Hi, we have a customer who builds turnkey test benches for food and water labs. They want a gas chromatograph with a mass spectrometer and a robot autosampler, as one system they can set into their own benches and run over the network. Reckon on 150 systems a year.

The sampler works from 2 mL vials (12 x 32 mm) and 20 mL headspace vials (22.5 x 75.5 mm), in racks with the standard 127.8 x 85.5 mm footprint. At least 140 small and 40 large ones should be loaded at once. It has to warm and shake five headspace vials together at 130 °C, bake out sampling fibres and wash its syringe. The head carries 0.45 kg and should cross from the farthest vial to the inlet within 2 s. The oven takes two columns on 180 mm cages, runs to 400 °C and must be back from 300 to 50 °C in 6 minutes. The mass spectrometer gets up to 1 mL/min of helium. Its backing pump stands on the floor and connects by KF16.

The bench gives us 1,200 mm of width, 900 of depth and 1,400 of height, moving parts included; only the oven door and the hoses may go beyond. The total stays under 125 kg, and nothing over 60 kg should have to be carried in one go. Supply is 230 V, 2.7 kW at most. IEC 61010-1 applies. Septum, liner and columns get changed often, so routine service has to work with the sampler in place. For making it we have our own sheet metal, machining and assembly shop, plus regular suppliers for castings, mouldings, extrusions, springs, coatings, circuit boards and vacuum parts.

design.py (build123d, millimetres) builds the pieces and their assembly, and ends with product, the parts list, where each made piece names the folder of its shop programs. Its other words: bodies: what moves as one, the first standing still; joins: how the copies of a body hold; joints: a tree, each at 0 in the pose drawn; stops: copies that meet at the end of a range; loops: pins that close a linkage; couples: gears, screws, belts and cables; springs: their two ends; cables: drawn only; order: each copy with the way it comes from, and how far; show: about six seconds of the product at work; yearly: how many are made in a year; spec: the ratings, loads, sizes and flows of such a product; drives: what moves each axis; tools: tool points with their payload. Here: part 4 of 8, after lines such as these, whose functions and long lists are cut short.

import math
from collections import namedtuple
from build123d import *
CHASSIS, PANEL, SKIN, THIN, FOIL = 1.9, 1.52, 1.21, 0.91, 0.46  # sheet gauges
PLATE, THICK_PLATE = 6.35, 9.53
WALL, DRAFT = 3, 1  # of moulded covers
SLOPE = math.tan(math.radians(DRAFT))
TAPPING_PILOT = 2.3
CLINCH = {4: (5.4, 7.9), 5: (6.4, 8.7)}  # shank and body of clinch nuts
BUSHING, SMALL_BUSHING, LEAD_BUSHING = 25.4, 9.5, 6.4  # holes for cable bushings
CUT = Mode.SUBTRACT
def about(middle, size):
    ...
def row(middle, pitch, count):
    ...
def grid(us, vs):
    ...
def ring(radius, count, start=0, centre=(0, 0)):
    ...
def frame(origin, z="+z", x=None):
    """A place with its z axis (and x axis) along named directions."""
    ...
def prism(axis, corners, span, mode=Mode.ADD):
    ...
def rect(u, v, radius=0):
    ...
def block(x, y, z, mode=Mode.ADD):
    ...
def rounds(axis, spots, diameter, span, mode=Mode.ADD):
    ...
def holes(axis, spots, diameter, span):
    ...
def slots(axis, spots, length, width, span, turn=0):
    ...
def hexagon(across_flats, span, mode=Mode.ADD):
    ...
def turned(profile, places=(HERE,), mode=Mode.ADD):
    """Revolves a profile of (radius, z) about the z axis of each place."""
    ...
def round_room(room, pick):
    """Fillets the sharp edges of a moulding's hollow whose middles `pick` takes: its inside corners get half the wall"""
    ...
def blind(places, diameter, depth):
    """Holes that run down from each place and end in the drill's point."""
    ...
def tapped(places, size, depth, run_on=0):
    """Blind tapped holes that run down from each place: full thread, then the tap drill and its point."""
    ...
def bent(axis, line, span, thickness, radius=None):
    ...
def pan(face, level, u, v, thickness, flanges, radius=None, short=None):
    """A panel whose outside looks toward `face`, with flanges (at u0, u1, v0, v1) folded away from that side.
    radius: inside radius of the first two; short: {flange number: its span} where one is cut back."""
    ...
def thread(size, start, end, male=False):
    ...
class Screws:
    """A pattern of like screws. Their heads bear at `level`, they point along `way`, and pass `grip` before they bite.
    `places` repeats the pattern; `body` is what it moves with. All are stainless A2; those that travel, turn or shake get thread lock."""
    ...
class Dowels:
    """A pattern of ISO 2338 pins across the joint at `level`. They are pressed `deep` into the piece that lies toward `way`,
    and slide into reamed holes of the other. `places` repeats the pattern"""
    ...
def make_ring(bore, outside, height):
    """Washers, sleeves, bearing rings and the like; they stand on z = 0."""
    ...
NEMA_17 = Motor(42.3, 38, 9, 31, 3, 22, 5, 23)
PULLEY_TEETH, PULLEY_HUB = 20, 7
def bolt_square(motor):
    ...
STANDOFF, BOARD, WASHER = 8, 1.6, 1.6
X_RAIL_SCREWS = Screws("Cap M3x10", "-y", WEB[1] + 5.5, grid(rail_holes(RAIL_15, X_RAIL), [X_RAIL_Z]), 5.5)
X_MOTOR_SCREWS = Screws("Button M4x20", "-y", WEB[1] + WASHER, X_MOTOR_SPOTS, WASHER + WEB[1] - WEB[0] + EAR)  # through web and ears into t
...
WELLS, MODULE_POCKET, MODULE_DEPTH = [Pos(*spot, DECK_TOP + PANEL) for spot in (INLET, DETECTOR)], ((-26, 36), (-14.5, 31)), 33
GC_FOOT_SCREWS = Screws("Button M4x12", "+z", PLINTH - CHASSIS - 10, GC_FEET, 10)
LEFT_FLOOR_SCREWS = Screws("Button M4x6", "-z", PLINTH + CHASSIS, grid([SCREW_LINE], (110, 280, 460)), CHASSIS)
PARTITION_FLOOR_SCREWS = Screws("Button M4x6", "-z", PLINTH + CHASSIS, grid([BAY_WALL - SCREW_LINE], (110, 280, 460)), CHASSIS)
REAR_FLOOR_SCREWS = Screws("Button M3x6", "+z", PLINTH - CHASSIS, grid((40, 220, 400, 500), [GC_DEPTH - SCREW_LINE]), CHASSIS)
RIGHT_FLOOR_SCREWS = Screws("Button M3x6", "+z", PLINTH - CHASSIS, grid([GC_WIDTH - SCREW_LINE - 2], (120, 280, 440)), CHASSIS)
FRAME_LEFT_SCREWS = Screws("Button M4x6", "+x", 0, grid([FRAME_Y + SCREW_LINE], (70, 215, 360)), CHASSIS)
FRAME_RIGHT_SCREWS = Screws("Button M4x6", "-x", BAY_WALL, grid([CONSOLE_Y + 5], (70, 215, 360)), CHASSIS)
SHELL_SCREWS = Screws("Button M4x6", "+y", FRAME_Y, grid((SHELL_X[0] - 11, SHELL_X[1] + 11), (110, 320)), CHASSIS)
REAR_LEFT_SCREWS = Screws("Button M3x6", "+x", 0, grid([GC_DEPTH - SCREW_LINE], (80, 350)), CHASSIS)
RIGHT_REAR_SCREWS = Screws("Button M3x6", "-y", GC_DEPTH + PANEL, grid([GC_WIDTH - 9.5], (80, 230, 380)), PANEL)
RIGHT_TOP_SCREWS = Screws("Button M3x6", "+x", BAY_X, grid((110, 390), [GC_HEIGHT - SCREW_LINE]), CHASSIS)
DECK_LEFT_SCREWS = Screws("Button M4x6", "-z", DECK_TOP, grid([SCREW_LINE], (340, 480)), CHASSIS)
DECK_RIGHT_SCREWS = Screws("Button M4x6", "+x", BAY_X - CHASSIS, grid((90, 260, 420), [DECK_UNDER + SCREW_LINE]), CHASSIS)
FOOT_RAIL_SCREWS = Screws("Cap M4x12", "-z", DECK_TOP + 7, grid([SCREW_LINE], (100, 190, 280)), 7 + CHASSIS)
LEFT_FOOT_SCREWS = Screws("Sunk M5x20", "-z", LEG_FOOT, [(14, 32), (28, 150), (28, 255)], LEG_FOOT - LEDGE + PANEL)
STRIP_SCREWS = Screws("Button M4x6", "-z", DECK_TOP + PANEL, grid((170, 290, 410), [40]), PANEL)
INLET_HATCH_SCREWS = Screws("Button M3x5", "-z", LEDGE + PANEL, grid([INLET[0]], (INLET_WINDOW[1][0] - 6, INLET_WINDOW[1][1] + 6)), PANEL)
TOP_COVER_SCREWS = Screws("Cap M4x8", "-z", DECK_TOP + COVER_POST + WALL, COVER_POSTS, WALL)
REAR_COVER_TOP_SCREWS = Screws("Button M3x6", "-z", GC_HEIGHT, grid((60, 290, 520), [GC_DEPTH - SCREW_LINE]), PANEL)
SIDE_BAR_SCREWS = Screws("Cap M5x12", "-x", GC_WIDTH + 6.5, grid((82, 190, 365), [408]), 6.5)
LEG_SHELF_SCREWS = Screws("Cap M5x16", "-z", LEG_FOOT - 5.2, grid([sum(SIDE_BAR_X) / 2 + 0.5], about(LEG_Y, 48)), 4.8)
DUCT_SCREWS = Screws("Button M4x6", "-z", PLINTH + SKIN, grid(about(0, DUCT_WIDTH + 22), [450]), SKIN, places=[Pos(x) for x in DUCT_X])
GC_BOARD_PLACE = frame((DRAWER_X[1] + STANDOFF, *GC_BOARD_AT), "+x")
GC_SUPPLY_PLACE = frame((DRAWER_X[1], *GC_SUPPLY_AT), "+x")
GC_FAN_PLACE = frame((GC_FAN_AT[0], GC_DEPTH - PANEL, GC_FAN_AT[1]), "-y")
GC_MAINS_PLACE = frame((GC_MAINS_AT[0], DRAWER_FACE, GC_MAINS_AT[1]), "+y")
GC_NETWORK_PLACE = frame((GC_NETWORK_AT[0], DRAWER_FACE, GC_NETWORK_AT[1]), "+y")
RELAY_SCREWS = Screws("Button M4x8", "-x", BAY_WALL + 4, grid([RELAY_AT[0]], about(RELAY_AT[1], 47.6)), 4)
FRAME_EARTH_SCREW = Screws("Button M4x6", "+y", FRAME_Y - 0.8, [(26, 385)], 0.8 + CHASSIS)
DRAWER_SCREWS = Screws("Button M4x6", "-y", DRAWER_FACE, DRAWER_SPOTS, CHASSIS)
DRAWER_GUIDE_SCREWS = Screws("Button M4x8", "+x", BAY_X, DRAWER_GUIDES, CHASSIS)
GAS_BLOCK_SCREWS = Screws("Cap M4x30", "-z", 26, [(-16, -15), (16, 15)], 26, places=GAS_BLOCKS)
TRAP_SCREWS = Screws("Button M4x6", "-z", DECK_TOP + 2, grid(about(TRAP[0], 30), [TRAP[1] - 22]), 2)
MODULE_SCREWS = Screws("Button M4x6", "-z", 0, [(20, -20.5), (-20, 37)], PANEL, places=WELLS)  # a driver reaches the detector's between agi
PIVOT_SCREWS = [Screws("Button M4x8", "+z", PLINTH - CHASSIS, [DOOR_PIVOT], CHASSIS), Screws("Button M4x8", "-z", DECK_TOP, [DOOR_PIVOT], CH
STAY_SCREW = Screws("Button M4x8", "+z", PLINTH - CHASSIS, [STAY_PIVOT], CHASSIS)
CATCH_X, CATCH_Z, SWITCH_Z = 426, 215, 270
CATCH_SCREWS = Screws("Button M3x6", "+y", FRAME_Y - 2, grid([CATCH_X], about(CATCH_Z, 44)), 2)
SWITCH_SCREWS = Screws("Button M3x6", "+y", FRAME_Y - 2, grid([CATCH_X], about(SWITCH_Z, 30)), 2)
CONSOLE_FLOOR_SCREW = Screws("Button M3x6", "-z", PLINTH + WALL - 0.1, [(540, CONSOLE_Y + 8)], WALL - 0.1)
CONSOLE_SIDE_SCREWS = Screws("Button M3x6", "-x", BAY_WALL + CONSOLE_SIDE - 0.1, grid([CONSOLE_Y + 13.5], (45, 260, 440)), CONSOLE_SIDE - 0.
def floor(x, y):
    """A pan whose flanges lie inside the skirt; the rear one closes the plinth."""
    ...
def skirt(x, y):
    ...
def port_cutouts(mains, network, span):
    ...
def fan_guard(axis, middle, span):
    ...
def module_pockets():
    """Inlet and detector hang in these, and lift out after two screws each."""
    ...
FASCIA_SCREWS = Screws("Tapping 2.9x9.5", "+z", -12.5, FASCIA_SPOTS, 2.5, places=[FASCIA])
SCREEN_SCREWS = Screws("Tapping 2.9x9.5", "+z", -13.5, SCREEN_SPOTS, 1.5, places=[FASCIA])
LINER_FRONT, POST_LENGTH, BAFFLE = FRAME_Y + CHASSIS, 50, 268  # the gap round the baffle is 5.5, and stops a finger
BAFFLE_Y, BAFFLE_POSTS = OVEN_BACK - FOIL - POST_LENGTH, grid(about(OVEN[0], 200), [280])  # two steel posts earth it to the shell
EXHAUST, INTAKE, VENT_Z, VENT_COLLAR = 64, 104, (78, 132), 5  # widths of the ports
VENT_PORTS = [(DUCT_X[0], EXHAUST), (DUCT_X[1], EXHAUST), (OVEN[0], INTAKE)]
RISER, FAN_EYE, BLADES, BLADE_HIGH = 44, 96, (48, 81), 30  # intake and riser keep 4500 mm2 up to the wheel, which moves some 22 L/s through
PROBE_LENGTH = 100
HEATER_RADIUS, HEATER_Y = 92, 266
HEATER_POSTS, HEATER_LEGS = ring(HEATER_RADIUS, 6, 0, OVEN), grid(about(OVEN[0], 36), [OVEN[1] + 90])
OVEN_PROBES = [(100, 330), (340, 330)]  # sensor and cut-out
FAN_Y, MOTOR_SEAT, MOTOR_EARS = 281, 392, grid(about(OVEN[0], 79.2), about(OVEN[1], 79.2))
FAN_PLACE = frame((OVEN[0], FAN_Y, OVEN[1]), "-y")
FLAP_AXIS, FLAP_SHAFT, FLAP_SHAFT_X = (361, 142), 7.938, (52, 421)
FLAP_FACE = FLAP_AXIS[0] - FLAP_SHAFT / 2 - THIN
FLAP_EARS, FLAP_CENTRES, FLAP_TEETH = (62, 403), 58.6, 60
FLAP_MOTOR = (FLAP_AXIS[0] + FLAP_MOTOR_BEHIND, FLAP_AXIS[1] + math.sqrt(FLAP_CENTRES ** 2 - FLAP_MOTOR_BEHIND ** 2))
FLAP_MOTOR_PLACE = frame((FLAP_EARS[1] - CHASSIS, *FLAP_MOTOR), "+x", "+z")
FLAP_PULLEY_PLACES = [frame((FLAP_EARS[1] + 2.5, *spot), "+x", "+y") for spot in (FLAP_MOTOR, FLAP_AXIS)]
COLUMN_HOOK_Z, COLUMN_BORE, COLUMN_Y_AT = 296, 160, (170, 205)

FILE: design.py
HEATER_SCREWS = Screws("Cap M4x70", "-y", SHELL_BACK, [HEATER_POSTS[k] for k in (0, 1, 2, 3)], SHELL_BACK - OVEN_BACK + FOIL)
BAFFLE_SCREWS = Screws("Button M4x8", "+y", BAFFLE_Y - THIN, HEATER_POSTS, THIN)
BAFFLE_POST_SCREWS = [Screws("Cap M4x70", "-y", SHELL_BACK, BAFFLE_POSTS, HEATER_SCREWS.grip), Screws("Button M4x8", "+y", BAFFLE_Y - THIN, BAFFLE_POSTS, THIN)]
SPACERS = HEATER_POSTS[:4] + BAFFLE_POSTS  # steel tubes take the screws' pull past the fibre
MOTOR_BRACKET_SCREWS = Screws("Button M4x6", "-y", SHELL_BACK + CHASSIS, grid(about(OVEN[0], 152), (180, 250)), CHASSIS)
FAN_MOTOR_SCREWS = Screws("Cap M4x8", "-y", MOTOR_SEAT + 3, MOTOR_EARS, 3)
FAN_HUB_SCREW = Screws("Set M4x6", "-x", 9.5, [(0, 8)], 0, "fan", [FAN_PLACE])
FAN_WHEEL_SCREWS = Screws("Button M3x6", "+z", -PANEL, ring(9, 3, 60), PANEL, "fan", [FAN_PLACE])
FLAP_SCREWS = Screws("Button M3x8", "+y", FLAP_FACE, grid(about(0, 30), [FLAP_AXIS[1]]), THIN, "flaps", [Pos(x) for x, _ in VENT_PORTS])
FLAP_LEFT_SCREWS = Screws("Button M4x6", "-y", SHELL_BACK + CHASSIS, grid([FLAP_EARS[0] - 14], (118, 166)), CHASSIS)
FLAP_RIGHT_SCREWS = Screws("Button M4x6", "-y", SHELL_BACK + CHASSIS, grid([FLAP_EARS[1] - 18], (118, 162)), CHASSIS)
FLAP_MOTOR_SCREWS = Screws("Button M3x6", "-z", CHASSIS, bolt_square(NEMA_17), CHASSIS, places=[FLAP_MOTOR_PLACE])
FLAP_PULLEY_SCREWS = [Screws("Set M3x5", "-x", r + 5, [(0, PULLEY_HUB / 2)], 0, body, [place]) for r, body, place in zip((2, 3), ("flap rotor", "flaps"), FLAP_PULLEY_PLACES)]
THROUGH_BACK = (OVEN_BACK - FOIL, FLAP_FACE)


def vent_ports(ports, margin=0, span=THROUGH_BACK, mode=CUT):
    for x, wide in ports:
        prism("y", rect(about(x, wide + 2 * margin), (VENT_Z[0] - margin, VENT_Z[1] + margin), 3 + margin), span, mode)


def rear_openings(probe):
    holes("y", [OVEN], 12, THROUGH_BACK)
    holes("y", HEATER_LEGS, 10, THROUGH_BACK)
    holes("y", OVEN_PROBES, probe, THROUGH_BACK)
    HEATER_SCREWS.clear()
    BAFFLE_POST_SCREWS[0].clear()


def make_oven_shell():
    left, right = SHELL_X
    with BuildPart() as shell:
        bent("z", [(left - 19, LINER_FRONT), (left + CHASSIS, LINER_FRONT), (left + CHASSIS, SHELL_BACK - CHASSIS), (right - CHASSIS, SHELL_BACK - CHASSIS), (right - CHASSIS, LINER_FRONT), (right + 19, LINER_FRONT)], (PLINTH, DECK_UNDER), CHASSIS)
        vent_ports(VENT_PORTS, VENT_COLLAR + 0.5)
        rear_openings(5)
        holes("x", [TRANSFER], 30, (left, left + CHASSIS))
        for screws in (SHELL_SCREWS, FRAME_EARTH_SCREW, MOTOR_BRACKET_SCREWS, FLAP_LEFT_SCREWS, FLAP_RIGHT_SCREWS):
            screws.tap(CHASSIS)
    return shell.part


def make_insulation():
    back = SHELL_BACK - CHASSIS
    with BuildPart() as fibre:
        prism("z", [(OVEN_X[0] - FIBRE, LINER_FRONT), (OVEN_X[1] + FIBRE, LINER_FRONT), (OVEN_X[1] + FIBRE, back, 3), (OVEN_X[0] - FIBRE, back, 3)], (PLINTH, DECK_UNDER))
        prism("y", rect(about(OVEN[0], FRAME_WINDOW - 1), about(OVEN[1], FRAME_WINDOW - 1), 11.5), (FRAME_Y, LINER_FRONT))  # the door seals on this collar
        block(OVEN_X, (FRAME_Y, OVEN_BACK), OVEN_Z, CUT)
        holes("y", SPACERS, 6.2, THROUGH_BACK)
        vent_ports(VENT_PORTS, VENT_COLLAR, (back, FLAP_FACE), Mode.ADD)  # the flaps shut on these
        vent_ports(VENT_PORTS)
        block(about(OVEN[0], INTAKE), (OVEN_BACK, OVEN_BACK + RISER), (sum(VENT_Z) / 2, OVEN[1]), CUT)  # cold air rises here, and round the fan's eye
        holes("y", [OVEN], INTAKE, (OVEN_BACK, OVEN_BACK + RISER))
        rear_openings(5.5)
        module_pockets()
        holes("z", [INLET, DETECTOR], BLOCK_SLEEVE + 2, (OVEN_Z[1], DECK_UNDER))
        for x, y in (INLET, DETECTOR):
            holes("z", [(x + head.position.X, y + head.position.Y) for head in MODULE_SCREWS.heads], 8, (DECK_UNDER - 4, DECK_UNDER))
        holes("x", [TRANSFER], 26, (0, OVEN_X[0]))
        for screws in (MOTOR_BRACKET_SCREWS, FLAP_LEFT_SCREWS, FLAP_RIGHT_SCREWS):
            holes("y", [(head.position.X, head.position.Z) for head in screws.heads], 8, (back - 4, back))
    return fibre.part


def make_liner_wrap():
    with BuildPart() as wrap:
        bent("x", [(LINER_FRONT, OVEN_Z[0]), (OVEN_BACK, OVEN_Z[0]), (OVEN_BACK, OVEN_Z[1]), (LINER_FRONT, OVEN_Z[1])], (OVEN_X[0] + FOIL, OVEN_X[1] - FOIL), FOIL)
        vent_ports(VENT_PORTS[:2])
        holes("y", [OVEN], FAN_EYE, THROUGH_BACK)
        rear_openings(5.5)
        holes("z", [INLET, DETECTOR], BLOCK_SLEEVE + 2, (OVEN_Z[1] - FOIL, OVEN_Z[1]))
    return wrap.part


def make_liner_side():
    with BuildPart() as side:
        prism("x", [(LINER_FRONT, OVEN_Z[0]), (OVEN_BACK, OVEN_Z[0], 2 * FOIL), (OVEN_BACK, OVEN_Z[1], 2 * FOIL), (LINER_FRONT, OVEN_Z[1])], (0, FOIL))
        holes("x", [TRANSFER], 14, (0, FOIL))
    return side.part


def make_oven_heater():
    with BuildPart() as heater:
        with Locations(frame((OVEN[0], HEATER_Y, OVEN[1]), "+y")):
            Torus(HEATER_RADIUS, 4)
        rounds("y", HEATER_POSTS, 14, (BAFFLE_Y, OVEN_BACK - FOIL))
        rounds("y", HEATER_LEGS, 6, (HEATER_Y, SHELL_BACK + 12))
        rounds("y", HEATER_LEGS, 9.6, (OVEN_BACK - 8, SHELL_BACK + 6))  # ceramic sleeves
        HEATER_SCREWS.tap(10)
        BAFFLE_SCREWS.tap(10)
    return heater.part


def make_probe():
    with BuildPart() as probe:
        turned([(0, -PROBE_LENGTH), (1.9, -PROBE_LENGTH), (1.9, -8), (2.5, -8), (2.5, 0), (5, 0), (5, 12), (0, 12)])
    return probe.part


def make_baffle():
    span, rim = (BAFFLE_Y - THIN, BAFFLE_Y), [side * r for side in (-1, 1) for r in (112, 123)]
    with BuildPart() as baffle:
        pan("-y", span[0], about(OVEN[0], BAFFLE), about(OVEN[1], BAFFLE), THIN, (12, 12, 0, 0))
        holes("y", [OVEN] + [spot for k in range(1, 5) for spot in ring(14 * k, 6 * k, 0, OVEN)], 11, span)
        slots("y", grid(row(OVEN[0], 54, 4), [OVEN[1] + r for r in rim]), 48, 6, span)  # the heated air leaves at the rim
        slots("y", grid([OVEN[0] + r for r in rim], row(OVEN[1], 54, 4)), 48, 6, span, 90)
        BAFFLE_SCREWS.clear()
        BAFFLE_POST_SCREWS[1].clear()
    return baffle.part


def make_column_hook():
    back = BAFFLE_Y - THIN
    with BuildPart() as hook:
        bent("x", [(back, COLUMN_HOOK_Z + 28), (back, COLUMN_HOOK_Z - PANEL), (145, COLUMN_HOOK_Z - PANEL), (145, COLUMN_HOOK_Z + 9)], about(OVEN[0], 24), -PANEL)
    return hook.part


def make_column():
    """The silica coil on its wire cage; the axis is z."""
    r = COLUMN_BORE / 2
    with BuildPart() as column:
        turned([(r, -12), (r + 10, -12), (r + 10, -10.5), (r + 1.5, -10.5), (r + 1.5, -8), (r + 6, -8), (r + 6, 8), (r + 1.5, 8), (r + 1.5, 10.5), (r + 10, 10.5), (r + 10, 12), (r, 12)])
    return column.part


def make_motor_bracket():
    left, right = about(OVEN[0], 124)
    with BuildPart() as bracket:
        bent("z", [(left - 24, SHELL_BACK), (left, SHELL_BACK), (left, MOTOR_SEAT - CHASSIS), (right, MOTOR_SEAT - CHASSIS), (right, SHELL_BACK), (right + 24, SHELL_BACK)], about(OVEN[1], 112), CHASSIS)
        holes("y", [OVEN], 100, (MOTOR_SEAT - CHASSIS, MOTOR_SEAT))
        MOTOR_BRACKET_SCREWS.clear()
        FAN_MOTOR_SCREWS.tap(CHASSIS)
    return bracket.part


def make_fan_motor():
    with BuildPart() as motor:
        rounds("y", [OVEN], 96, (MOTOR_SEAT - 26, MOTOR_SEAT + 44))
        fillet(motor.edges().filter_by(GeomType.CIRCLE), 8)
        prism("y", rect(about(OVEN[0], 94), about(OVEN[1], 94), 7), (MOTOR_SEAT, MOTOR_SEAT + 3))
        block(about(OVEN[0], 36), (MOTOR_SEAT + 8, MOTOR_SEAT + 36), (OVEN[1] + 40, OVEN[1] + 64))  # capacitor and terminals
        holes("y", [OVEN], 8.1, (MOTOR_SEAT - 26, MOTOR_SEAT + 40))
        FAN_MOTOR_SCREWS.clear()
    return motor.part


def make_fan_motor_shaft():
    with BuildPart() as shaft:
        rounds("z", [(0, 0)], 8, (FAN_Y - MOTOR_SEAT - 39.9, 16))
        block((3.5, 5), (-4, 4), (0, 16), CUT)
    return shaft.part


def make_fan_hub():
    with BuildPart() as hub:
        turned([(4.4, 0), (12.1, 0), (12.5, 0.4), (12.5, 14.6), (12.1, 15), (4.015, 15), (4.015, 0.385)])
        holes("x", [(0, 8)], 4, (0, 13))
        FAN_WHEEL_SCREWS.tap()
    return hub.part

def make_fan_wheel():
    """It draws the oven's air from the front, and the cooling air from behind, between its arms."""
    with BuildPart() as arm:
        block((0, BLADES[1]), about(0, 12), (-PANEL, 0))
        bent("x", [(5, -PANEL), (6 + 2 * PANEL, -PANEL), (6 + 2 * PANEL, BLADE_HIGH)], BLADES, PANEL)
    with BuildPart() as wheel:
        rounds("z", [(0, 0)], 30, (-PANEL, 0))
        with PolarLocations(0, 6):
            add(arm.part)
        holes("z", [(0, 0)], 8.3, (-PANEL, 0))
        FAN_WHEEL_SCREWS.clear()
    return wheel.part


def make_flap(port=EXHAUST):
    with BuildPart() as flap:
        prism("y", rect(about(0, port + 12), (VENT_Z[0] - 6, FLAP_AXIS[1] + 5), 4), (FLAP_FACE, FLAP_FACE + THIN))
        FLAP_SCREWS.clear()
    return flap.part


def make_intake_flap():
    return make_flap(INTAKE)


def make_flap_shaft():
    """Along z, with a journal at each end."""
    length, r = FLAP_SHAFT_X[1] - FLAP_SHAFT_X[0], FLAP_SHAFT / 2
    left, right = FLAP_EARS[0] + 2.2 - FLAP_SHAFT_X[0], FLAP_EARS[1] - CHASSIS - 2.2 - FLAP_SHAFT_X[0]
    with BuildPart() as shaft:
        turned([(0, 0), (2.5, 0), (2.99, 0.49), (2.99, left), (r, left), (r, right), (2.99, right), (2.99, length - 0.49), (2.5, length), (0, length)])
        holes("x", [(0, x + u - FLAP_SHAFT_X[0]) for x, _ in VENT_PORTS for u in about(0, 30)], 3, (-r, r))
    return shaft.part


def make_flap_bearer():
    with BuildPart() as bearer:
        bent("z", [(FLAP_EARS[0] - 22, SHELL_BACK), (FLAP_EARS[0], SHELL_BACK), (FLAP_EARS[0], SHELL_BACK + 22)], (108, 176), CHASSIS)
        holes("x", [FLAP_AXIS], 8, (FLAP_EARS[0] - CHASSIS, FLAP_EARS[0]))
        FLAP_LEFT_SCREWS.clear()
    return bearer.part


def make_flap_drive_bracket():
    ear = (FLAP_EARS[1] - CHASSIS, FLAP_EARS[1])
    with BuildPart() as bracket:
        bent("z", [(FLAP_EARS[1] - 27, SHELL_BACK), (FLAP_EARS[1], SHELL_BACK), (FLAP_EARS[1], FLAP_MOTOR[0] + 24)], (108, FLAP_MOTOR[1] + 24), CHASSIS)
        holes("x", [FLAP_AXIS], 8, ear)
        holes("x", [FLAP_MOTOR], NEMA_17.pilot + 1.6, ear)
        holes("x", [(FLAP_MOTOR[0] + u, FLAP_MOTOR[1] + v) for u, v in bolt_square(NEMA_17)], 4.2, ear)  # play to tighten the belt
        FLAP_RIGHT_SCREWS.clear()
    return bracket.part


def make_flanged_bush():
    with BuildPart() as bush:
        turned([(3.02, -4), (4.015, -4), (4.015, 0), (6, 0), (6, 2), (3.02, 2)])
    return bush.part


def duct_cuts():
    block(about(0, 2 * DUCT_WIDTH), (GC_DEPTH - LIP - 1, GC_DEPTH), (PLINTH, PLINTH + 4), CUT)  # over the rear panel's flange
    slots("x", [(FLAP_AXIS[0] - 10, FLAP_AXIS[1])], 29, 9, about(0, DUCT_WIDTH))  # round the flap shaft
    DUCT_SCREWS.clear()


def make_duct():
    """One wall and the roof; the other wall is spot-welded to its lip."""
    left, right = about(0, DUCT_WIDTH - 2 * SKIN)
    with BuildPart() as duct:
        bent("y", [(left - 20, PLINTH), (left, PLINTH), (left, DUCT_TOP), (right - SKIN, DUCT_TOP), (right - SKIN, DUCT_TOP - LIP)], DUCT_Y, SKIN)
        duct_cuts()
    return duct.part


def make_duct_wall():
    right = DUCT_WIDTH / 2 - SKIN
    with BuildPart() as wall:
        bent("y", [(right, DUCT_TOP - SKIN), (right, PLINTH), (right + 20, PLINTH)], DUCT_Y, SKIN)
        duct_cuts()
    return wall.part


def make_duct_shield():
    """It keeps the ducts' heat from the motors and leads above, and roofs the intake between them."""
    with BuildPart() as shield:
        block(about(OVEN[0], DUCT_X[1] - DUCT_X[0] + DUCT_WIDTH - 6), (DUCT_Y[0] + 1, DUCT_Y[1] - 1), (DUCT_TOP + SKIN, DUCT_TOP + SKIN + 5))
    return shield.part


# ---------------------------------------------------------------- door
DOOR_X, DOOR_Z, DOOR_DEPTH = (0, BAY_X), (PLINTH + 2, DECK_UNDER - 2), 30
DOOR_INNER_X = (44, DOOR_X[1] - 11)
DOOR_SCREWS = [Screws("Button M3x5", way, z, grid((80, 415), [SCREW_LINE + 2]), SKIN, "door") for way, z in zip(("+z", "-z"), DOOR_Z)]
RETAINERS = grid(about(OVEN[0], 190), about(OVEN[1], 190))
PAD_FACE = FRAME_Y - 4.5
RETAINER_SCREWS = Screws("Button M3x25", "-y", PAD_FACE + 1, RETAINERS, PAD_FACE + 1 - DOOR_DEPTH, "door")
DOOR_EARTH = (53, 385)
DOOR_EARTH_SCREW = Screws("Button M4x6", "-y", DOOR_DEPTH + 0.8, [DOOR_EARTH], 0.8, "door")
STAY, STAY_Y, STAY_Z, STAY_PIN = (240, 28), 16, PLINTH + 0.2, 6  # it slides under the door


def stay_pin_x(turn):
    """Where the stay's pin stands in the door's slot, when the door is open by that angle."""
    along = Vector(1, 0).rotate(Axis.Z, -turn)
    start = Vector(*DOOR_PIVOT) + Vector(-along.Y, along.X) * (STAY_Y - DOOR_PIVOT[1]) - Vector(*STAY_PIVOT)
    return DOOR_PIVOT[0] - start.dot(along) + math.sqrt(start.dot(along) ** 2 - start.length ** 2 + STAY[0] ** 2)


STAY_PLACE = Pos(*STAY_PIVOT, STAY_Z) * Rot(0, 0, math.degrees(math.asin((STAY_Y - STAY_PIVOT[1]) / STAY[0])))


def stay_slot():
    """Its inner end stops the door."""
    ends = stay_pin_x(DOOR_SWING) - STAY_PIN / 2, stay_pin_x(0) + STAY_PIN
    slots("z", [(sum(ends) / 2, STAY_Y)], ends[1] - ends[0], STAY_PIN + 0.4, (DOOR_Z[0], DOOR_Z[0] + SKIN + PANEL))


def make_door_skin():
    with BuildPart() as skin:
        pan("-y", 0, DOOR_X, DOOR_Z, SKIN, (DOOR_DEPTH, DOOR_DEPTH, DOOR_DEPTH, DOOR_DEPTH), radius=5.5)
        holes("z", [DOOR_PIVOT], 8.2, DOOR_Z)
        stay_slot()
        for screws in DOOR_SCREWS:
            screws.clear()
    return skin.part


def make_door_inner():
    with BuildPart() as inner:
        pan("+y", DOOR_DEPTH, DOOR_INNER_X, (DOOR_Z[0] + SKIN, DOOR_Z[1] - SKIN), PANEL, (0, 0, LIP, LIP))
        stay_slot()
        holes("y", [DOOR_EARTH], CLINCH[4][0], (DOOR_DEPTH - PANEL, DOOR_DEPTH))
        for screws in (*DOOR_SCREWS, RETAINER_SCREWS):
            screws.tap(PANEL)
    return inner.part


def make_door_pad():
    """Its rolled hem is 6 thick when free, and is drawn as the shut door squeezes it, by a quarter."""
    with BuildPart() as pad:
        prism("y", rect(about(OVEN[0], 304), about(OVEN[1], 304), 14), (PAD_FACE, FRAME_Y))
        prism("y", rect(about(OVEN[0], 288), about(OVEN[1], 288), 6), (PAD_FACE, FRAME_Y), CUT)
        prism("y", rect(about(OVEN[0], 316), about(OVEN[1], 316), 12), (DOOR_DEPTH, PAD_FACE))
        RETAINER_SCREWS.clear()
    return pad.part


def make_stay():
    length, width = STAY
    with BuildPart() as stay:
        with BuildSketch():
            with Locations((length / 2, 0)):
                SlotCenterToCenter(length, width)
            Circle(4.1, mode=CUT)
        extrude(amount=PANEL)
    return stay.part


def make_stay_bush():
    with BuildPart() as bush:
        turned([(2, 0), (3.8, 0), (4, 0.2), (4, 1.9), (6.75, 1.9), (6.75, 6.1), (6.35, 6.5), (2, 6.5)])
    return bush.part


def make_door_pivot():
    """Two more of them carry the drawer's front end."""
    with BuildPart() as pivot:
        turned([(2, 0), (5.7, 0), (6, 0.3), (6, 2), (4, 2), (4, 8.2), (3.2, 9), (2, 9)])
    return pivot.part


def door_fitting(screws, z, length):
    block(about(CATCH_X, 13), (FRAME_Y - 2, FRAME_Y), about(z, length + 22))
    block(about(CATCH_X, 13), (DOOR_DEPTH + 3, FRAME_Y), about(z, length))
    screws.clear()


def make_door_catch():
    with BuildPart() as catch:
        door_fitting(CATCH_SCREWS, CATCH_Z, 32)
        block(about(CATCH_X, 9), (DOOR_DEPTH, DOOR_DEPTH + 3), about(CATCH_Z, 28))
    return catch.part


def make_door_switch():
    with BuildPart() as switch:
        door_fitting(SWITCH_SCREWS, SWITCH_Z, 18)
        rounds("y", [(CATCH_X, SWITCH_Z)], 6, (DOOR_DEPTH, DOOR_DEPTH + 3))
        rounds("y", [(CATCH_X, SWITCH_Z)], 7.6, (FRAME_Y, FRAME_Y + 8))  # its leads leave behind the frame
    return switch.part


# ---------------------------------------------------------------- inlet, detector and gas control
WELL, WELL_BORE, WELL_TOP, NUT_SEAT, STEM, STEM_END = 12, 6.6, 26, 19, 10, -63.5  # from the top of the module's plate
COLLAR, WELL_THREAD, SEAL_SEAT, SEPTUM_SEAT, WELL_PORT_Z = (22, 16), (-9, -3), 7, 2.5, (4, 12)
PURGE_PORT = frame((-7.2, 0, 17.5), "-x")  # under the septum; a capillary is brazed in
WELL_PORTS = [frame((0, -COLLAR[0] / 2, WELL_PORT_Z[0]), "-y"), frame((0, COLLAR[0] / 2, WELL_PORT_Z[1]), "+y")]  # split or hydrogen; carrier or air
GAS_TUBE, TAIL, TAIL_SEAT = (0.8, 1.6), 17, 6  # the lines' ends are brazed into the collar, and run without a joint to the cold gas blocks
BLOCK_OUTLINE, BLOCK_Z, CARTRIDGE_Y, MODULE_WAY = rect(about(0, 48), (-13, 29), 3), (-32, -10), (14, 23), (30, 18.5)
BLOCK_SLEEVE, SLEEVE_END = 16, STEM_END + 7.5
BLOCK_MIDDLE = sum(BLOCK_Z) / 2
BLOCK_CARTRIDGE_SCREWS = Screws("Set M3x4", "-z", BLOCK_MIDDLE + CARTRIDGE / 2 + 4, grid([10], CARTRIDGE_Y), 0, places=WELLS)
STEM_SCREWS = Screws("Set M4x6", "+y", -STEM / 2 - 6, [(0, BLOCK_MIDDLE)], 0, places=WELLS)


def make_module_plate():
    with BuildPart() as plate:
        prism("z", rect((-30, 37), (-26, 43), 4), (-PANEL, 0))
        holes("z", [(0, 0)], WELL + 0.2, (-PANEL, 0))
        holes("z", [MODULE_WAY], SMALL_BUSHING, (-PANEL, 0))
        MODULE_SCREWS.clear()
    return plate.part


def make_heater_block():
    """It sits on the well's stem, down in the oven's insulation, and its sleeve carries the heat on to the column nut."""
    with BuildPart() as heated:
        prism("z", BLOCK_OUTLINE, BLOCK_Z)
        rounds("z", [(0, 0)], BLOCK_SLEEVE, (SLEEVE_END, BLOCK_Z[0]))
        holes("z", [(0, 0)], STEM + 0.03, (SLEEVE_END, BLOCK_Z[1]))
        holes("x", grid(CARTRIDGE_Y, [BLOCK_MIDDLE]), CARTRIDGE_BORE, about(0, 48))
        holes("z", [(head.position.X, head.position.Y) for head in BLOCK_CARTRIDGE_SCREWS.heads], 3, (BLOCK_MIDDLE, BLOCK_Z[1]))
        holes("y", [(0, BLOCK_MIDDLE)], 4, (-14, 0))
    return heated.part


def make_fibre_plug():
    span = (BLOCK_Z[1], -PANEL - 0.5)
    with BuildPart() as plug:
        prism("z", rect(*((low + 0.3, high - 0.3) for low, high in MODULE_POCKET), 3), span)
        holes("z", [(0, 0)], 23, span)
        holes("z", [MODULE_WAY], SMALL_BUSHING + 0.5, span)
    return plug.part


def make_well_body():
    """Inlet and detector share it. From below: the column nut's thread, the stem, the thread under the plate, the collar, the top thread.
    Carrier gas enters above the liner's seal and goes down the liner; the split flow comes back outside it, and leaves below the seal.
    A little sweeps the septum, and leaves by the purge hole."""
    bore, collar, (low, neck), seat = WELL_BORE / 2, COLLAR[0] / 2, WELL_THREAD, WELL_TOP - SEPTUM_SEAT
    with BuildPart() as body:
        turned([(bore, STEM_END), (4.3, STEM_END), (STEM / 2, STEM_END + 0.7), (STEM / 2, low - 1), (WELL / 2, low), (WELL / 2, neck), (5.2, neck), (5.2, 0), (collar, 0), (collar, COLLAR[1]),
                (7.2, COLLAR[1]), (7.2, NUT_SEAT), (8, NUT_SEAT), (8, WELL_TOP - 0.7), (7.3, WELL_TOP), (5.55, WELL_TOP), (5.55, seat), (4, seat), (4, SEAL_SEAT), (bore, SEAL_SEAT)])
        for z, side in zip(WELL_PORT_Z, (-1, 1)):
            holes("y", [(0, z)], GAS_TUBE[1] + 0.05, (0, side * COLLAR[0]))
        holes("x", [(0, PURGE_PORT.position.Z)], GAS_TUBE[1] + 0.05, (-collar, 0))
    return body.part


def make_septum_nut():
    with BuildPart() as nut:
        turned([(8, 0), (10.5, 0), (11, 0.5), (11, 10.5), (10.5, 11), (3.5, 11), (0.5, 8), (0.5, 7), (8.2, 7), (8.2, 5), (8, 5)])
        blind([Pos(*spot, 11) for spot in ring(7.5, 4)], 2.8, 2)  # for a pin spanner
    return nut.part


def make_septum():
    """The nut squeezes it by a sixth. Its slit, which shuts behind the needle, is drawn open"""
    return make_ring(0.9, 11, 3)


def make_collector():
    with BuildPart() as collector:
        jet = SEAL_SEAT - NUT_SEAT - 1  # hydrogen comes up through the jet, air round it; its collar crushes the graphite ring from 1.2 to 1
        turned([(8, 0), (17, 0), (17, 34), (12, 38), (12, 54), (5, 54), (5, 12), (0.3, 12), (0.3, jet), (3.2, jet), (3.2, jet + 2), (3.9, jet + 2), (3.9, jet + 3), (3.2, jet + 3), (3.2, 7), (8, 7)])
        holes("z", ring(4.2, 4), 1, (7, 12))
    return collector.part


def make_column_nut():
    with BuildPart() as nut:
        hexagon(13, (-5, 7))
        holes("z", [(0, 0)], STEM, (0, 7))
        rounds("z", [(0, 0)], 6.4, (0, 2))  # the liner stands on this
        block(about(0, 6.6), about(0, 1), (0.8, 2), CUT)  # way of the split flow
        holes("z", [(0, 0)], 1, (-5, 2))
    return nut.part


GAS_BLOCK, GAS_PORTS, GAS_BLOCK_HIGH, GAS_BORE_Z, FITTING = 46, grid((11, -11), [0]), 26, (5, 14.5), 11
GAS_ENDS = [frame((GAS_BLOCK / 2, 0, GAS_BORE_Z[0]), "+x"), frame((-GAS_BLOCK / 2, 0, GAS_BORE_Z[1]), "-x")]  # in, out


def make_gas_block():
    """Gas comes in by the lower drilling, rises through the valve's nose, and leaves by the upper one, past the pressure sensor.
    Carrier, hydrogen and air leave through a frit, so that their pressure stands for their flow. The split flow passes its block
    the other way: there the sensor reads the column's head pressure, and the valve holds it by letting the rest out to the vent."""
    with BuildPart() as manifold:
        prism("z", rect(about(0, GAS_BLOCK), about(0, 40), 3), (0, GAS_BLOCK_HIGH))
        for spot, run_on in zip(GAS_PORTS, (12, 5)):
            tapped([Pos(*spot, GAS_BLOCK_HIGH)], 8, 8, run_on)
        for end, run_on in zip(GAS_ENDS, (9.5, 31.5)):
            tapped([end], 5, 6, run_on)
        GAS_BLOCK_SCREWS.clear()
    return manifold.part


def make_tube_fitting():
    with BuildPart() as fitting:
        hexagon(7, (0, FITTING))
        rounds("z", [(0, 0)], 5, (-5, 0))
        holes("z", [(0, 0)], 1.2, (-5, FITTING))
    return fitting.part


def make_port_unit(diameter, high, stud=8):
    """A valve, gauge or sensor that screws into a port, with a keyed socket on its top."""
    with BuildPart() as unit:
        turned([(0, -7), (stud / 2, -7), (stud / 2, 0), (diameter / 2, 0), (diameter / 2, high - 7), (diameter / 2 - 1, high - 6), (0, high - 6)])
        block(about(0, 9), about(0, 6), (high - 6, high))
    return unit.part


def port_thread(stud=8):
    return [thread(stud, (0, 0, 0), (0, 0, -7), True)]


def make_gas_valve():
    with BuildPart() as valve:
        add(make_port_unit(24, 40))
        turned([(0, -18.5), (3.35, -18.5), (3.35, -14), (2.5, -14), (2.5, -7), (0, -7)])  # its nose seals between the two drillings
    return valve.part


def make_vent_trap():
    with BuildPart() as trap:
        block(about(TRAP[0], 44), (TRAP[1] - 29, TRAP[1] + 11), (DECK_TOP, DECK_TOP + 2))
        rounds("x", [(TRAP[1], DECK_TOP + 12.5)], 22, about(TRAP[0], 80))
        TRAP_SCREWS.clear()
    return trap.part


# ================================================================ MASS SPECTROMETER
MS_X, MS_Y, MS_HEIGHT = (-326, -4), (-2, 500), 422
MS_MIDDLE = sum(MS_X) / 2
MS_INSIDE = (MS_X[0] + PANEL, MS_X[1] - PANEL)
BULKHEAD_Y, BEZEL_LOW = 24, 221
MS_FEET = grid(about(MS_MIDDLE, 250), (60, 465))
GRILLE_X, GRILLE_Y, GRILLE_FIELD = about(MS_MIDDLE, 276), -5, 126
PANE_WIDTH, PANE_LOW, PANE_HIGH, PANE_LEAN, PANE_THICK = 260, (-32, 266), 146, 5.5, 3
PANE = Pos(MS_MIDDLE, *PANE_LOW) * Rot(90 - PANE_LEAN, 0, 0)  # its z looks out of the face
STATUS_MARKS = grid([108], (137, 127, 117))
CARD_WALL_X, CARD_WALL_Y = -255, (110, 440)
CARD_WALL_WAYS = [(390, 300), (140, 340), (390, 215)]

CHAMBER_X, CHAMBER_Y, CHAMBER_Z, CHAMBER_FLOOR = (-165, -55), (88, 442), (262, 346), 280
ION_X, ION_Z = sum(CHAMBER_X) / 2, TRANSFER[1]
POCKET_X, POCKET_Y = about(ION_X, 78), (104, 426)
TURBO_Y, STAND_Y, RF_Y = 272, (92, 414), 165
SOURCE_Y, LENS_PITCH = about(TRANSFER[0], 30), 4
PREFILTER_Y, ROD_Y, RING_Y, RING = (176, 196), (198, 378), (204, 346), (44, 40)
RING_FLAT, RING_ROWS, TAG, CRADLE, CRADLE_SHOULDER = 20, (-14, -1), 0.5, 16, 2
ROD, ROD_CIRCLE, POLE_TURNS = 9.4, 8.8, (45, 135, 225, 315)  # upper right, lower right, lower left, upper left
POLES = [Pos(ION_X, 0, ION_Z) * Rot(0, turn, 0) for turn in POLE_TURNS]  # their z points away from the ion axis
REPELLER_Y, REPELLER_BUSH = (107, 125), (8, 4)
MULTIPLIER_Y, CENTRING_RING = (384, 420), 3.9
SLEEVE, SLEEVE_LENGTH, SLEEVE_GROOVE = 20, 42, 1.5
CHAMBER_PORTS = [(240, 325), (290, 325), TRANSFER]  # gauge, vent and calibrant, in the left wall
FEEDTHROUGH, COAXIAL_PORTS = (162, 324), grid((386, 408), [322])  # source; 3 kV and signal of the multiplier. They are in that wall too, so the lid carries no lead
FEEDTHROUGH_HIGH, FEEDTHROUGH_PINS = 22, 8
MS_FAN_AT, MS_REAR_FAN_AT, MS_MAINS_AT, FORELINE_AT, MS_SOCKET = (-130, 125), (-165, 320), (-290, 100), (-110, 160), (-290, 190)
MS_BOARD_PLACE = frame((CARD_WALL_X - STANDOFF, 260, 300), "-x")
MS_SUPPLY_PLACE = frame((CARD_WALL_X, 260, 130), "-x")
MS_FAN_PLACES = [frame((MS_FAN_AT[0], BULKHEAD_Y + PANEL, MS_FAN_AT[1]), "+y"), frame((MS_REAR_FAN_AT[0], MS_Y[1] - PANEL, MS_REAR_FAN_AT[1]), "-y")]
MS_MAINS_PLACE = frame((MS_MAINS_AT[0], MS_Y[1], MS_MAINS_AT[1]), "+y")
MS_NETWORK_AT = (MS_SOCKET[0], 240)
MS_NETWORK_PLACE = frame((MS_NETWORK_AT[0], MS_Y[1], MS_NETWORK_AT[1]), "+y")
MS_STUDS = [frame((-270, 452, PLINTH)), frame((-245, MS_Y[1] - PANEL, 75), "-y"), frame((MS_INSIDE[0], 430, 60), "+x")]  # floor, rear panel, hood
MS_PLUGS = {"zone 1": (-69, 52), "zone 2": (-52, 52), "vent": (-36, 52), "calibrant": (-20, 52), "tune": (20, 52), "source": (45.5, 52), "scan": (66, 52), "gauge": (-72, 22),
            "pump": (-66, -52), "lamps": (-44, -52), "link": (-20, -52), "fan": (16, -52), "network": (-68, -34), "supply": (64, -51)}
RF_PINS, SOURCE_SUPPLY_Y, LAMP_WAY = grid(about(ION_X, 16), [RF_Y + 14]), 310, (-220, 380)
LID_TOP, STAND_WIDTH, SEAL_GROOVE, BRACE_Z = CHAMBER_Z[1] + THICK_PLATE, 110, 2.7, (80, 200)
STANDS = [Pos(ION_X, STAND_Y[0], PLINTH), Pos(ION_X, sum(CHAMBER_Y) - STAND_Y[0], PLINTH) * Rot(0, 0, 180)]
CRADLES = [Pos(ION_X, y + (RING[1] - CRADLE) / 2 + CRADLE_SHOULDER, ION_Z) for y in RING_Y]
POSTS_AT = [frame((GRILLE_X[0], 0, PLINTH), "+z", "-x") * Rot(180, 0, 0) * Pos(0, 0, PLINTH - BEZEL_LOW + 1), Pos(GRILLE_X[1], 0, PLINTH)]

BOARD_SCREWS = Screws("Button M3x5", "-z", BOARD, CONTROL_HOLES, BOARD, places=[GC_BOARD_PLACE, MS_BOARD_PLACE])
BOARD_POST_SCREWS = Screws("Button M3x5", "+z", -STANDOFF - CHASSIS, CONTROL_HOLES, CHASSIS, places=[GC_BOARD_PLACE, MS_BOARD_PLACE])
SUPPLY_SCREWS = Screws("Button M4x6", "+z", -CHASSIS, SUPPLY_HOLES, CHASSIS, places=[GC_SUPPLY_PLACE, MS_SUPPLY_PLACE])
FAN_SCREWS = Screws("Button M4x10", "+z", -PANEL, grid(about(0, 105), about(0, 105)), PANEL, places=[GC_FAN_PLACE, *MS_FAN_PLACES])
MAINS_SCREWS = Screws("Button M3x8", "-z", 3, grid(about(0, 46), [0]), 3, places=[GC_MAINS_PLACE, MS_MAINS_PLACE])
NETWORK_SCREWS = Screws("Button M3x6", "-z", 2, grid(about(0, 30), [0]), 2, places=[GC_NETWORK_PLACE, MS_NETWORK_PLACE])
MS_FOOT_SCREWS = Screws("Button M4x12", "+z", PLINTH - CHASSIS - 10, MS_FEET, 10)
BULKHEAD_FLOOR_SCREWS = Screws("Button M4x6", "-z", PLINTH + PANEL, grid((-280, -220, -45), [BULKHEAD_Y + SCREW_LINE]), PANEL)
MS_REAR_FLOOR_SCREWS = Screws("Button M3x6", "+z", PLINTH - CHASSIS, grid((-250, -165, -80), [MS_Y[1] - SCREW_LINE]), CHASSIS)
CARD_WALL_SCREWS = Screws("Button M4x6", "-z", PLINTH + CHASSIS, grid([CARD_WALL_X + SCREW_LINE], (130, 275, 420)), CHASSIS)
MS_SIDE_SPOTS = grid((BULKHEAD_Y + SCREW_LINE, MS_Y[1] - SCREW_LINE), (70, 370))
HOOD_SCREWS = Screws("Button M3x6", "+x", MS_X[0], MS_SIDE_SPOTS, PANEL)
MS_SIDE_SCREWS = Screws("Button M3x6", "-x", MS_X[1], MS_SIDE_SPOTS, PANEL)
POST_HEIGHT = BEZEL_LOW - 1 - PLINTH
POST_SCREWS = Screws("Button M3x8", "-y", BULKHEAD_Y + PANEL, grid([10], about(POST_HEIGHT / 2, 110)), PANEL, places=POSTS_AT)
GRILLE_SCREWS = Screws("Button M3x6", "+x", -SKIN, grid([9], about(POST_HEIGHT / 2, 150)), SKIN, places=POSTS_AT)
BEZEL_SPOTS = grid(about(MS_MIDDLE, 300), (245, 395))
BEZEL_SCREWS = Screws("Tapping 2.9x13", "-y", BULKHEAD_Y + PANEL, BEZEL_SPOTS, PANEL)
STAND_FLOOR_SCREWS = Screws("Button M4x6", "+z", -CHASSIS, grid(about(0, 40), [SCREW_LINE]), CHASSIS, places=STANDS)
STAND_TOP_SCREWS = Screws("Button M4x10", "+z", CHAMBER_Z[0] - PLINTH - CHASSIS, grid(about(0, 80), [SCREW_LINE]), CHASSIS, places=STANDS)
BRACE_SPOTS = grid((STAND_Y[0] + SCREW_LINE, sum(CHAMBER_Y) - STAND_Y[0] - SCREW_LINE), (BRACE_Z[0] + 10, BRACE_Z[1] - 10))
BRACE_SCREWS = Screws("Button M4x6", "-x", ION_X + STAND_WIDTH / 2 + PANEL, BRACE_SPOTS, PANEL)
TURBO_SCREWS = Screws("Cap M8x25", "+z", CHAMBER_Z[0] - CENTRING_RING - 12, ring(55, 4, 45, (ION_X, TURBO_Y)), 12 + CENTRING_RING)  # ISO 1609 flange DN 63 ISO-F
RF_SCREWS = Screws("Button M4x10", "+z", CHAMBER_Z[0] - 2, grid(about(ION_X, 94), about(RF_Y, 40)), 2)
SOURCE_SUPPLY_SCREWS = Screws("Button M4x6", "-z", LID_TOP + 2, grid(about(ION_X, 50), about(SOURCE_SUPPLY_Y, 136)), 2)
LID_SCREWS = Screws("Cap M4x16", "-z", LID_TOP, grid(about(ION_X, 100), (100, 265, 430)), THICK_PLATE)
CRADLE_SCREWS = Screws("Cap M4x20", "-z", CHAMBER_FLOOR - ION_Z + 12, grid(about(0, 62), [0]), 12, places=CRADLES)
RING_SCREWS = Screws("Set M4x6", "-z", RING[0] / 2 - 1 + 6, [(0, 0)], 0, places=CRADLES)
CRADLE_DOWELS = Dowels("-z", CHAMBER_FLOOR - ION_Z, grid(about(0, 40), [0]), places=CRADLES)
ROD_ROWS = [y + v for y in RING_Y for v in RING_ROWS]  # the first holds the prefilters
ROD_SCREWS = [Screws("Cap M2.5x12", "-z", RING_FLAT + tags * TAG, grid([0], rows), RING_FLAT + tags * TAG - ROD_CIRCLE - ROD / 2, places=POLES)
              for rows, tags in ((ROD_ROWS[:1], 2), (ROD_ROWS[1:2], 1), (ROD_ROWS[2:], 0))]
BLEED_LENGTH, BLEED_EARTHS = 13, [frame((x, 178, CHAMBER_FLOOR), "+z", "-y") for x in about(ION_X, 64)]
BLEED_EARTH_SCREWS = Screws("Button M4x6", "-z", 0.8, [(0, 0)], 0.8, places=BLEED_EARTHS)
SOURCE_SIDE, SOURCE_STAND, YOKE_WEB, YOKE_ARM = ION_X - 12, 8, 8, 6  # the source stands off its yoke on ceramic, and loses 9 W that way at 300 C
YOKE_FACE = SOURCE_SIDE - SOURCE_STAND
SOURCE_SPACERS, SOURCE_PINS, SOURCE_PIN = grid(about(TRANSFER[0], 18), [ION_Z]), list(zip(about(TRANSFER[0], 18), about(ION_Z, 16))), (4, 16)
PIN_SEAT = (SOURCE_PIN[1] - SOURCE_STAND) / 2
YOKE_SCREWS = Screws("Cap M3x12", "-z", CHAMBER_FLOOR + YOKE_ARM, grid([ION_X + 27], about(TRANSFER[0], 22)), YOKE_ARM)
YOKE_DOWELS = Dowels("-z", CHAMBER_FLOOR, grid((ION_X - 8, ION_X + 27), [TRANSFER[0]]))
SOURCE_SCREWS = Screws("Cap M3x20", "+x", YOKE_FACE - YOKE_WEB, SOURCE_SPACERS, YOKE_WEB + SOURCE_STAND)
LENS_SCREWS = Screws("Cap M2.5x28", "-y", SOURCE_Y[1] + 6 * LENS_PITCH, [(ION_X + v, ION_Z + v) for v in (-7.5, 7.5)], 6 * LENS_PITCH)
SOURCE_HEATER_SCREWS = Screws("Cap M2.5x6", "+y", SOURCE_Y[0] - 2, [(ION_X - v, ION_Z + v) for v in (-8, 8)], 2)
FILAMENTS = [frame((ION_X, TRANSFER[0], ION_Z + 12), "+z"), frame((ION_X, TRANSFER[0], ION_Z - 12), "-z")]
FILAMENT_SCREWS = Screws("Cap M2.5x8", "-z", 5, [(0, 10)], 5, places=FILAMENTS)
MULTIPLIER_SCREWS = Screws("Cap M4x10", "-z", CHAMBER_FLOOR + 3, grid(about(ION_X, 52), [sum(MULTIPLIER_Y) / 2]), 3)
TRANSFER_SCREWS = Screws("Cap M4x12", "-x", CHAMBER_X[1] + 6, ring(18, 4, 45, TRANSFER), 6)


def make_ms_floor():
    with BuildPart() as part:
        floor(MS_X, MS_Y)
        for screws in (MS_FOOT_SCREWS, BULKHEAD_FLOOR_SCREWS, CARD_WALL_SCREWS):
            screws.tap(CHASSIS)
        MS_REAR_FLOOR_SCREWS.clear()
        for place in STANDS:
            STAND_FLOOR_SCREWS.clear(on=place)
    return part.part


def make_ms_skirt():
    with BuildPart() as part:
        skirt(MS_X, MS_Y)
    return part.part


def ms_end_wall(face, level):
    pan(face, level, MS_INSIDE, (PLINTH, MS_HEIGHT - 5), PANEL, (LIP, LIP, LIP, 0), short={2: (MS_INSIDE[0] + 6, MS_INSIDE[1] - 6)})


def make_bulkhead():
    span = (BULKHEAD_Y, BULKHEAD_Y + PANEL)
    with BuildPart() as wall:
        ms_end_wall("-y", BULKHEAD_Y)
        holes("y", [MS_FAN_AT], 116, span)
        prism("y", rect((-290, -215), (70, 190), 8), span, CUT)
        holes("y", [LAMP_WAY], SMALL_BUSHING, span)
        FAN_SCREWS.clear(on=MS_FAN_PLACES[0])
        BULKHEAD_FLOOR_SCREWS.clear()
        BEZEL_SCREWS.clear()
        for place in POSTS_AT:
            POST_SCREWS.clear(on=place)
        for screws in (HOOD_SCREWS, MS_SIDE_SCREWS):
            screws.tap(PANEL)
    return wall.part


def make_ms_rear_panel():
    span = (MS_Y[1] - PANEL, MS_Y[1])
    with BuildPart() as panel:
        ms_end_wall("+y", MS_Y[1])
        fan_guard("y", MS_REAR_FAN_AT, span)
        FAN_SCREWS.clear(on=MS_FAN_PLACES[1])
        MAINS_SCREWS.tap(PANEL, MS_MAINS_PLACE)
        NETWORK_SCREWS.tap(PANEL, MS_NETWORK_PLACE)
        port_cutouts(MS_MAINS_AT, MS_NETWORK_AT, span)
        holes("y", [FORELINE_AT], 34, span)
        holes("y", [MS_SOCKET], 12.2, span)
        for screws in (MS_REAR_FLOOR_SCREWS, HOOD_SCREWS, MS_SIDE_SCREWS):
            screws.tap(PANEL)
    return panel.part


def make_hood():
    """It draws off to the left, from under the sampler."""
    with BuildPart() as hood:
        bent("y", [(MS_X[0], PLINTH), (MS_X[0], MS_HEIGHT), (MS_X[1], MS_HEIGHT)], (BULKHEAD_Y, MS_Y[1]), -PANEL, 3)
        HOOD_SCREWS.clear()
    return hood.part


def make_ms_side_panel():
    with BuildPart() as panel:
        bent("y", [(MS_X[1], PLINTH), (MS_X[1], MS_HEIGHT - PANEL), (MS_X[1] - LIP, MS_HEIGHT - PANEL)], (BULKHEAD_Y, MS_Y[1]), PANEL)
        holes("x", [TRANSFER], 30, (MS_INSIDE[1], MS_X[1]))
        MS_SIDE_SCREWS.clear()
    return panel.part


def make_corner_post():
    """The right one stands on z = 0 beside the grille at x = 0; the left one is the same, upside down."""
    wide = MS_X[1] - GRILLE_X[1]
    with BuildPart() as corner:
        prism("z", [(0, GRILLE_Y + 1), (8, GRILLE_Y + 1, 10), (wide, 3, 6), (wide, BULKHEAD_Y), (0, BULKHEAD_Y)], (0, POST_HEIGHT))
        POST_SCREWS.tap()
        GRILLE_SCREWS.tap()
    return corner.part


def make_grille():
    with BuildPart() as grille:
        pan("-y", GRILLE_Y, GRILLE_X, (PLINTH + 0.3, BEZEL_LOW - 1), SKIN, (LIP, LIP, 0, 0))
        slots("y", grid(about(MS_MIDDLE, GRILLE_FIELD + 5), row(118.5, 5.5, 28)), GRILLE_FIELD, 2.4, (GRILLE_Y, GRILLE_Y + SKIN))
        for place in POSTS_AT:
            GRILLE_SCREWS.clear(on=place)
    return grille.part


def pane_y(z):
    return PANE_LOW[0] + (z - PANE_LOW[1]) * math.tan(math.radians(PANE_LEAN))

def bezel_skin(inset=0):
    """It is drawn toward the front: a frame, and the leaning pad with the pane's seat."""
    (left, right), low, top = (MS_X[0] + inset, MS_X[1] - inset), BEZEL_LOW + inset, MS_HEIGHT - inset
    front, half = inset - 12, PANE_WIDTH / 2 + 4 - inset
    lean = lambda y: (BULKHEAD_Y - y) * SLOPE
    profile = [(BULKHEAD_Y, low), (pane_y(low) + inset, low + 1), (pane_y(top - 0.7) + inset, top - 0.7, 2 if inset else 6), (BULKHEAD_Y, top)]
    with BuildPart() as pad:
        prism("x", [(0, low - 2), (-40 + inset, 249 + inset), (-40 + inset, MS_HEIGHT), (0, MS_HEIGHT)], MS_X)
        prism("z", [(MS_MIDDLE - half - 4, 0), (MS_MIDDLE - half, -36), (MS_MIDDLE + half, -36), (MS_MIDDLE + half + 4, 0)], (0, MS_HEIGHT), Mode.INTERSECT)
        fillet([edge for edge in pad.edges() if -30 < edge.center().Y < -5 and edge.center().Z < 260], 11 - inset)
        prism("x", profile, MS_X, Mode.INTERSECT)
        sections = []
        for depth, play in ((-1, 0.8 + 1.2 * inset), (PANE_THICK + inset, 0.3 + inset)):  # the seat's sides open toward the mould
            with BuildSketch(Plane(PANE * Pos(0, PANE_HIGH / 2, -depth)), mode=Mode.PRIVATE) as section:
                Rectangle(PANE_WIDTH + 2 * (play + inset), PANE_HIGH + 2 * play)
            sections.append(section.sketch)
        loft(sections, ruled=True, mode=CUT)
        if inset:
            round_room(pad, lambda p: p.Y < -5)
    with BuildPart() as skin:
        prism("z", [(left, BULKHEAD_Y), (left + lean(inset), inset, 6 - inset), (left + 22, front, 10), (right - 22, front, 10), (right - lean(inset), inset, 6 - inset), (right, BULKHEAD_Y)], (BEZEL_LOW, MS_HEIGHT))
        prism("x", profile, MS_X, Mode.INTERSECT)
        if inset:
            round_room(skin, lambda p: p.Y < BULKHEAD_Y - 1)
        add(pad.part)
    return skin.part


def make_bezel():
    outside, inside = bezel_skin(), bezel_skin(WALL)
    with BuildPart() as hollow:
        add(inside)
        turned([(0, 0), (3, 0), (3.3, -30), (0, -30)], [frame((x, BULKHEAD_Y, z), "+y") for x, z in BEZEL_SPOTS], CUT)
        rounds("y", BEZEL_SPOTS, TAPPING_PILOT, (0, BULKHEAD_Y))
        prism("y", rect(about(MS_MIDDLE + STATUS_MARKS[0][0], 20), (374, 407), 4), (-30, 0))  # window behind the lamps
    with BuildPart() as bezel:
        add(outside)
        add(hollow.part, mode=CUT)
    return bezel.part


def make_pane():
    with BuildPart() as pane:
        prism("z", rect(about(0, PANE_WIDTH), (0, PANE_HIGH), 1), (-PANE_THICK, 0))
        holes("z", STATUS_MARKS, 5, (-PANE_THICK, 0))
    return pane.part


def make_card_wall():
    with BuildPart() as wall:
        pan("-x", CARD_WALL_X, CARD_WALL_Y, (PLINTH, 385), CHASSIS, (LIP, LIP, LIP, 0))
        CARD_WALL_SCREWS.clear()
        BOARD_POST_SCREWS.clear(on=MS_BOARD_PLACE)
        SUPPLY_SCREWS.clear(on=MS_SUPPLY_PLACE)
        holes("x", CARD_WALL_WAYS, BUSHING, (CARD_WALL_X, CARD_WALL_X + CHASSIS))
    return wall.part


def make_chamber_stand():
    high = CHAMBER_Z[0] - PLINTH
    with BuildPart() as stand:
        pan("-y", 0, about(0, STAND_WIDTH), (0, high), CHASSIS, (LIP, LIP, LIP, LIP))
        prism("y", rect(about(0, 70), (35, 175), 10), (0, CHASSIS), CUT)
        STAND_FLOOR_SCREWS.tap(CHASSIS)
        STAND_TOP_SCREWS.clear()
        holes("z", [(head.position.X, head.position.Y) for head in STAND_TOP_SCREWS.heads], 8.5, (0, CHASSIS))  # the driver's way to them
        holes("x", [(SCREW_LINE, z - PLINTH) for _, z in BRACE_SPOTS[:2]], 4, about(0, STAND_WIDTH))
    return stand.part
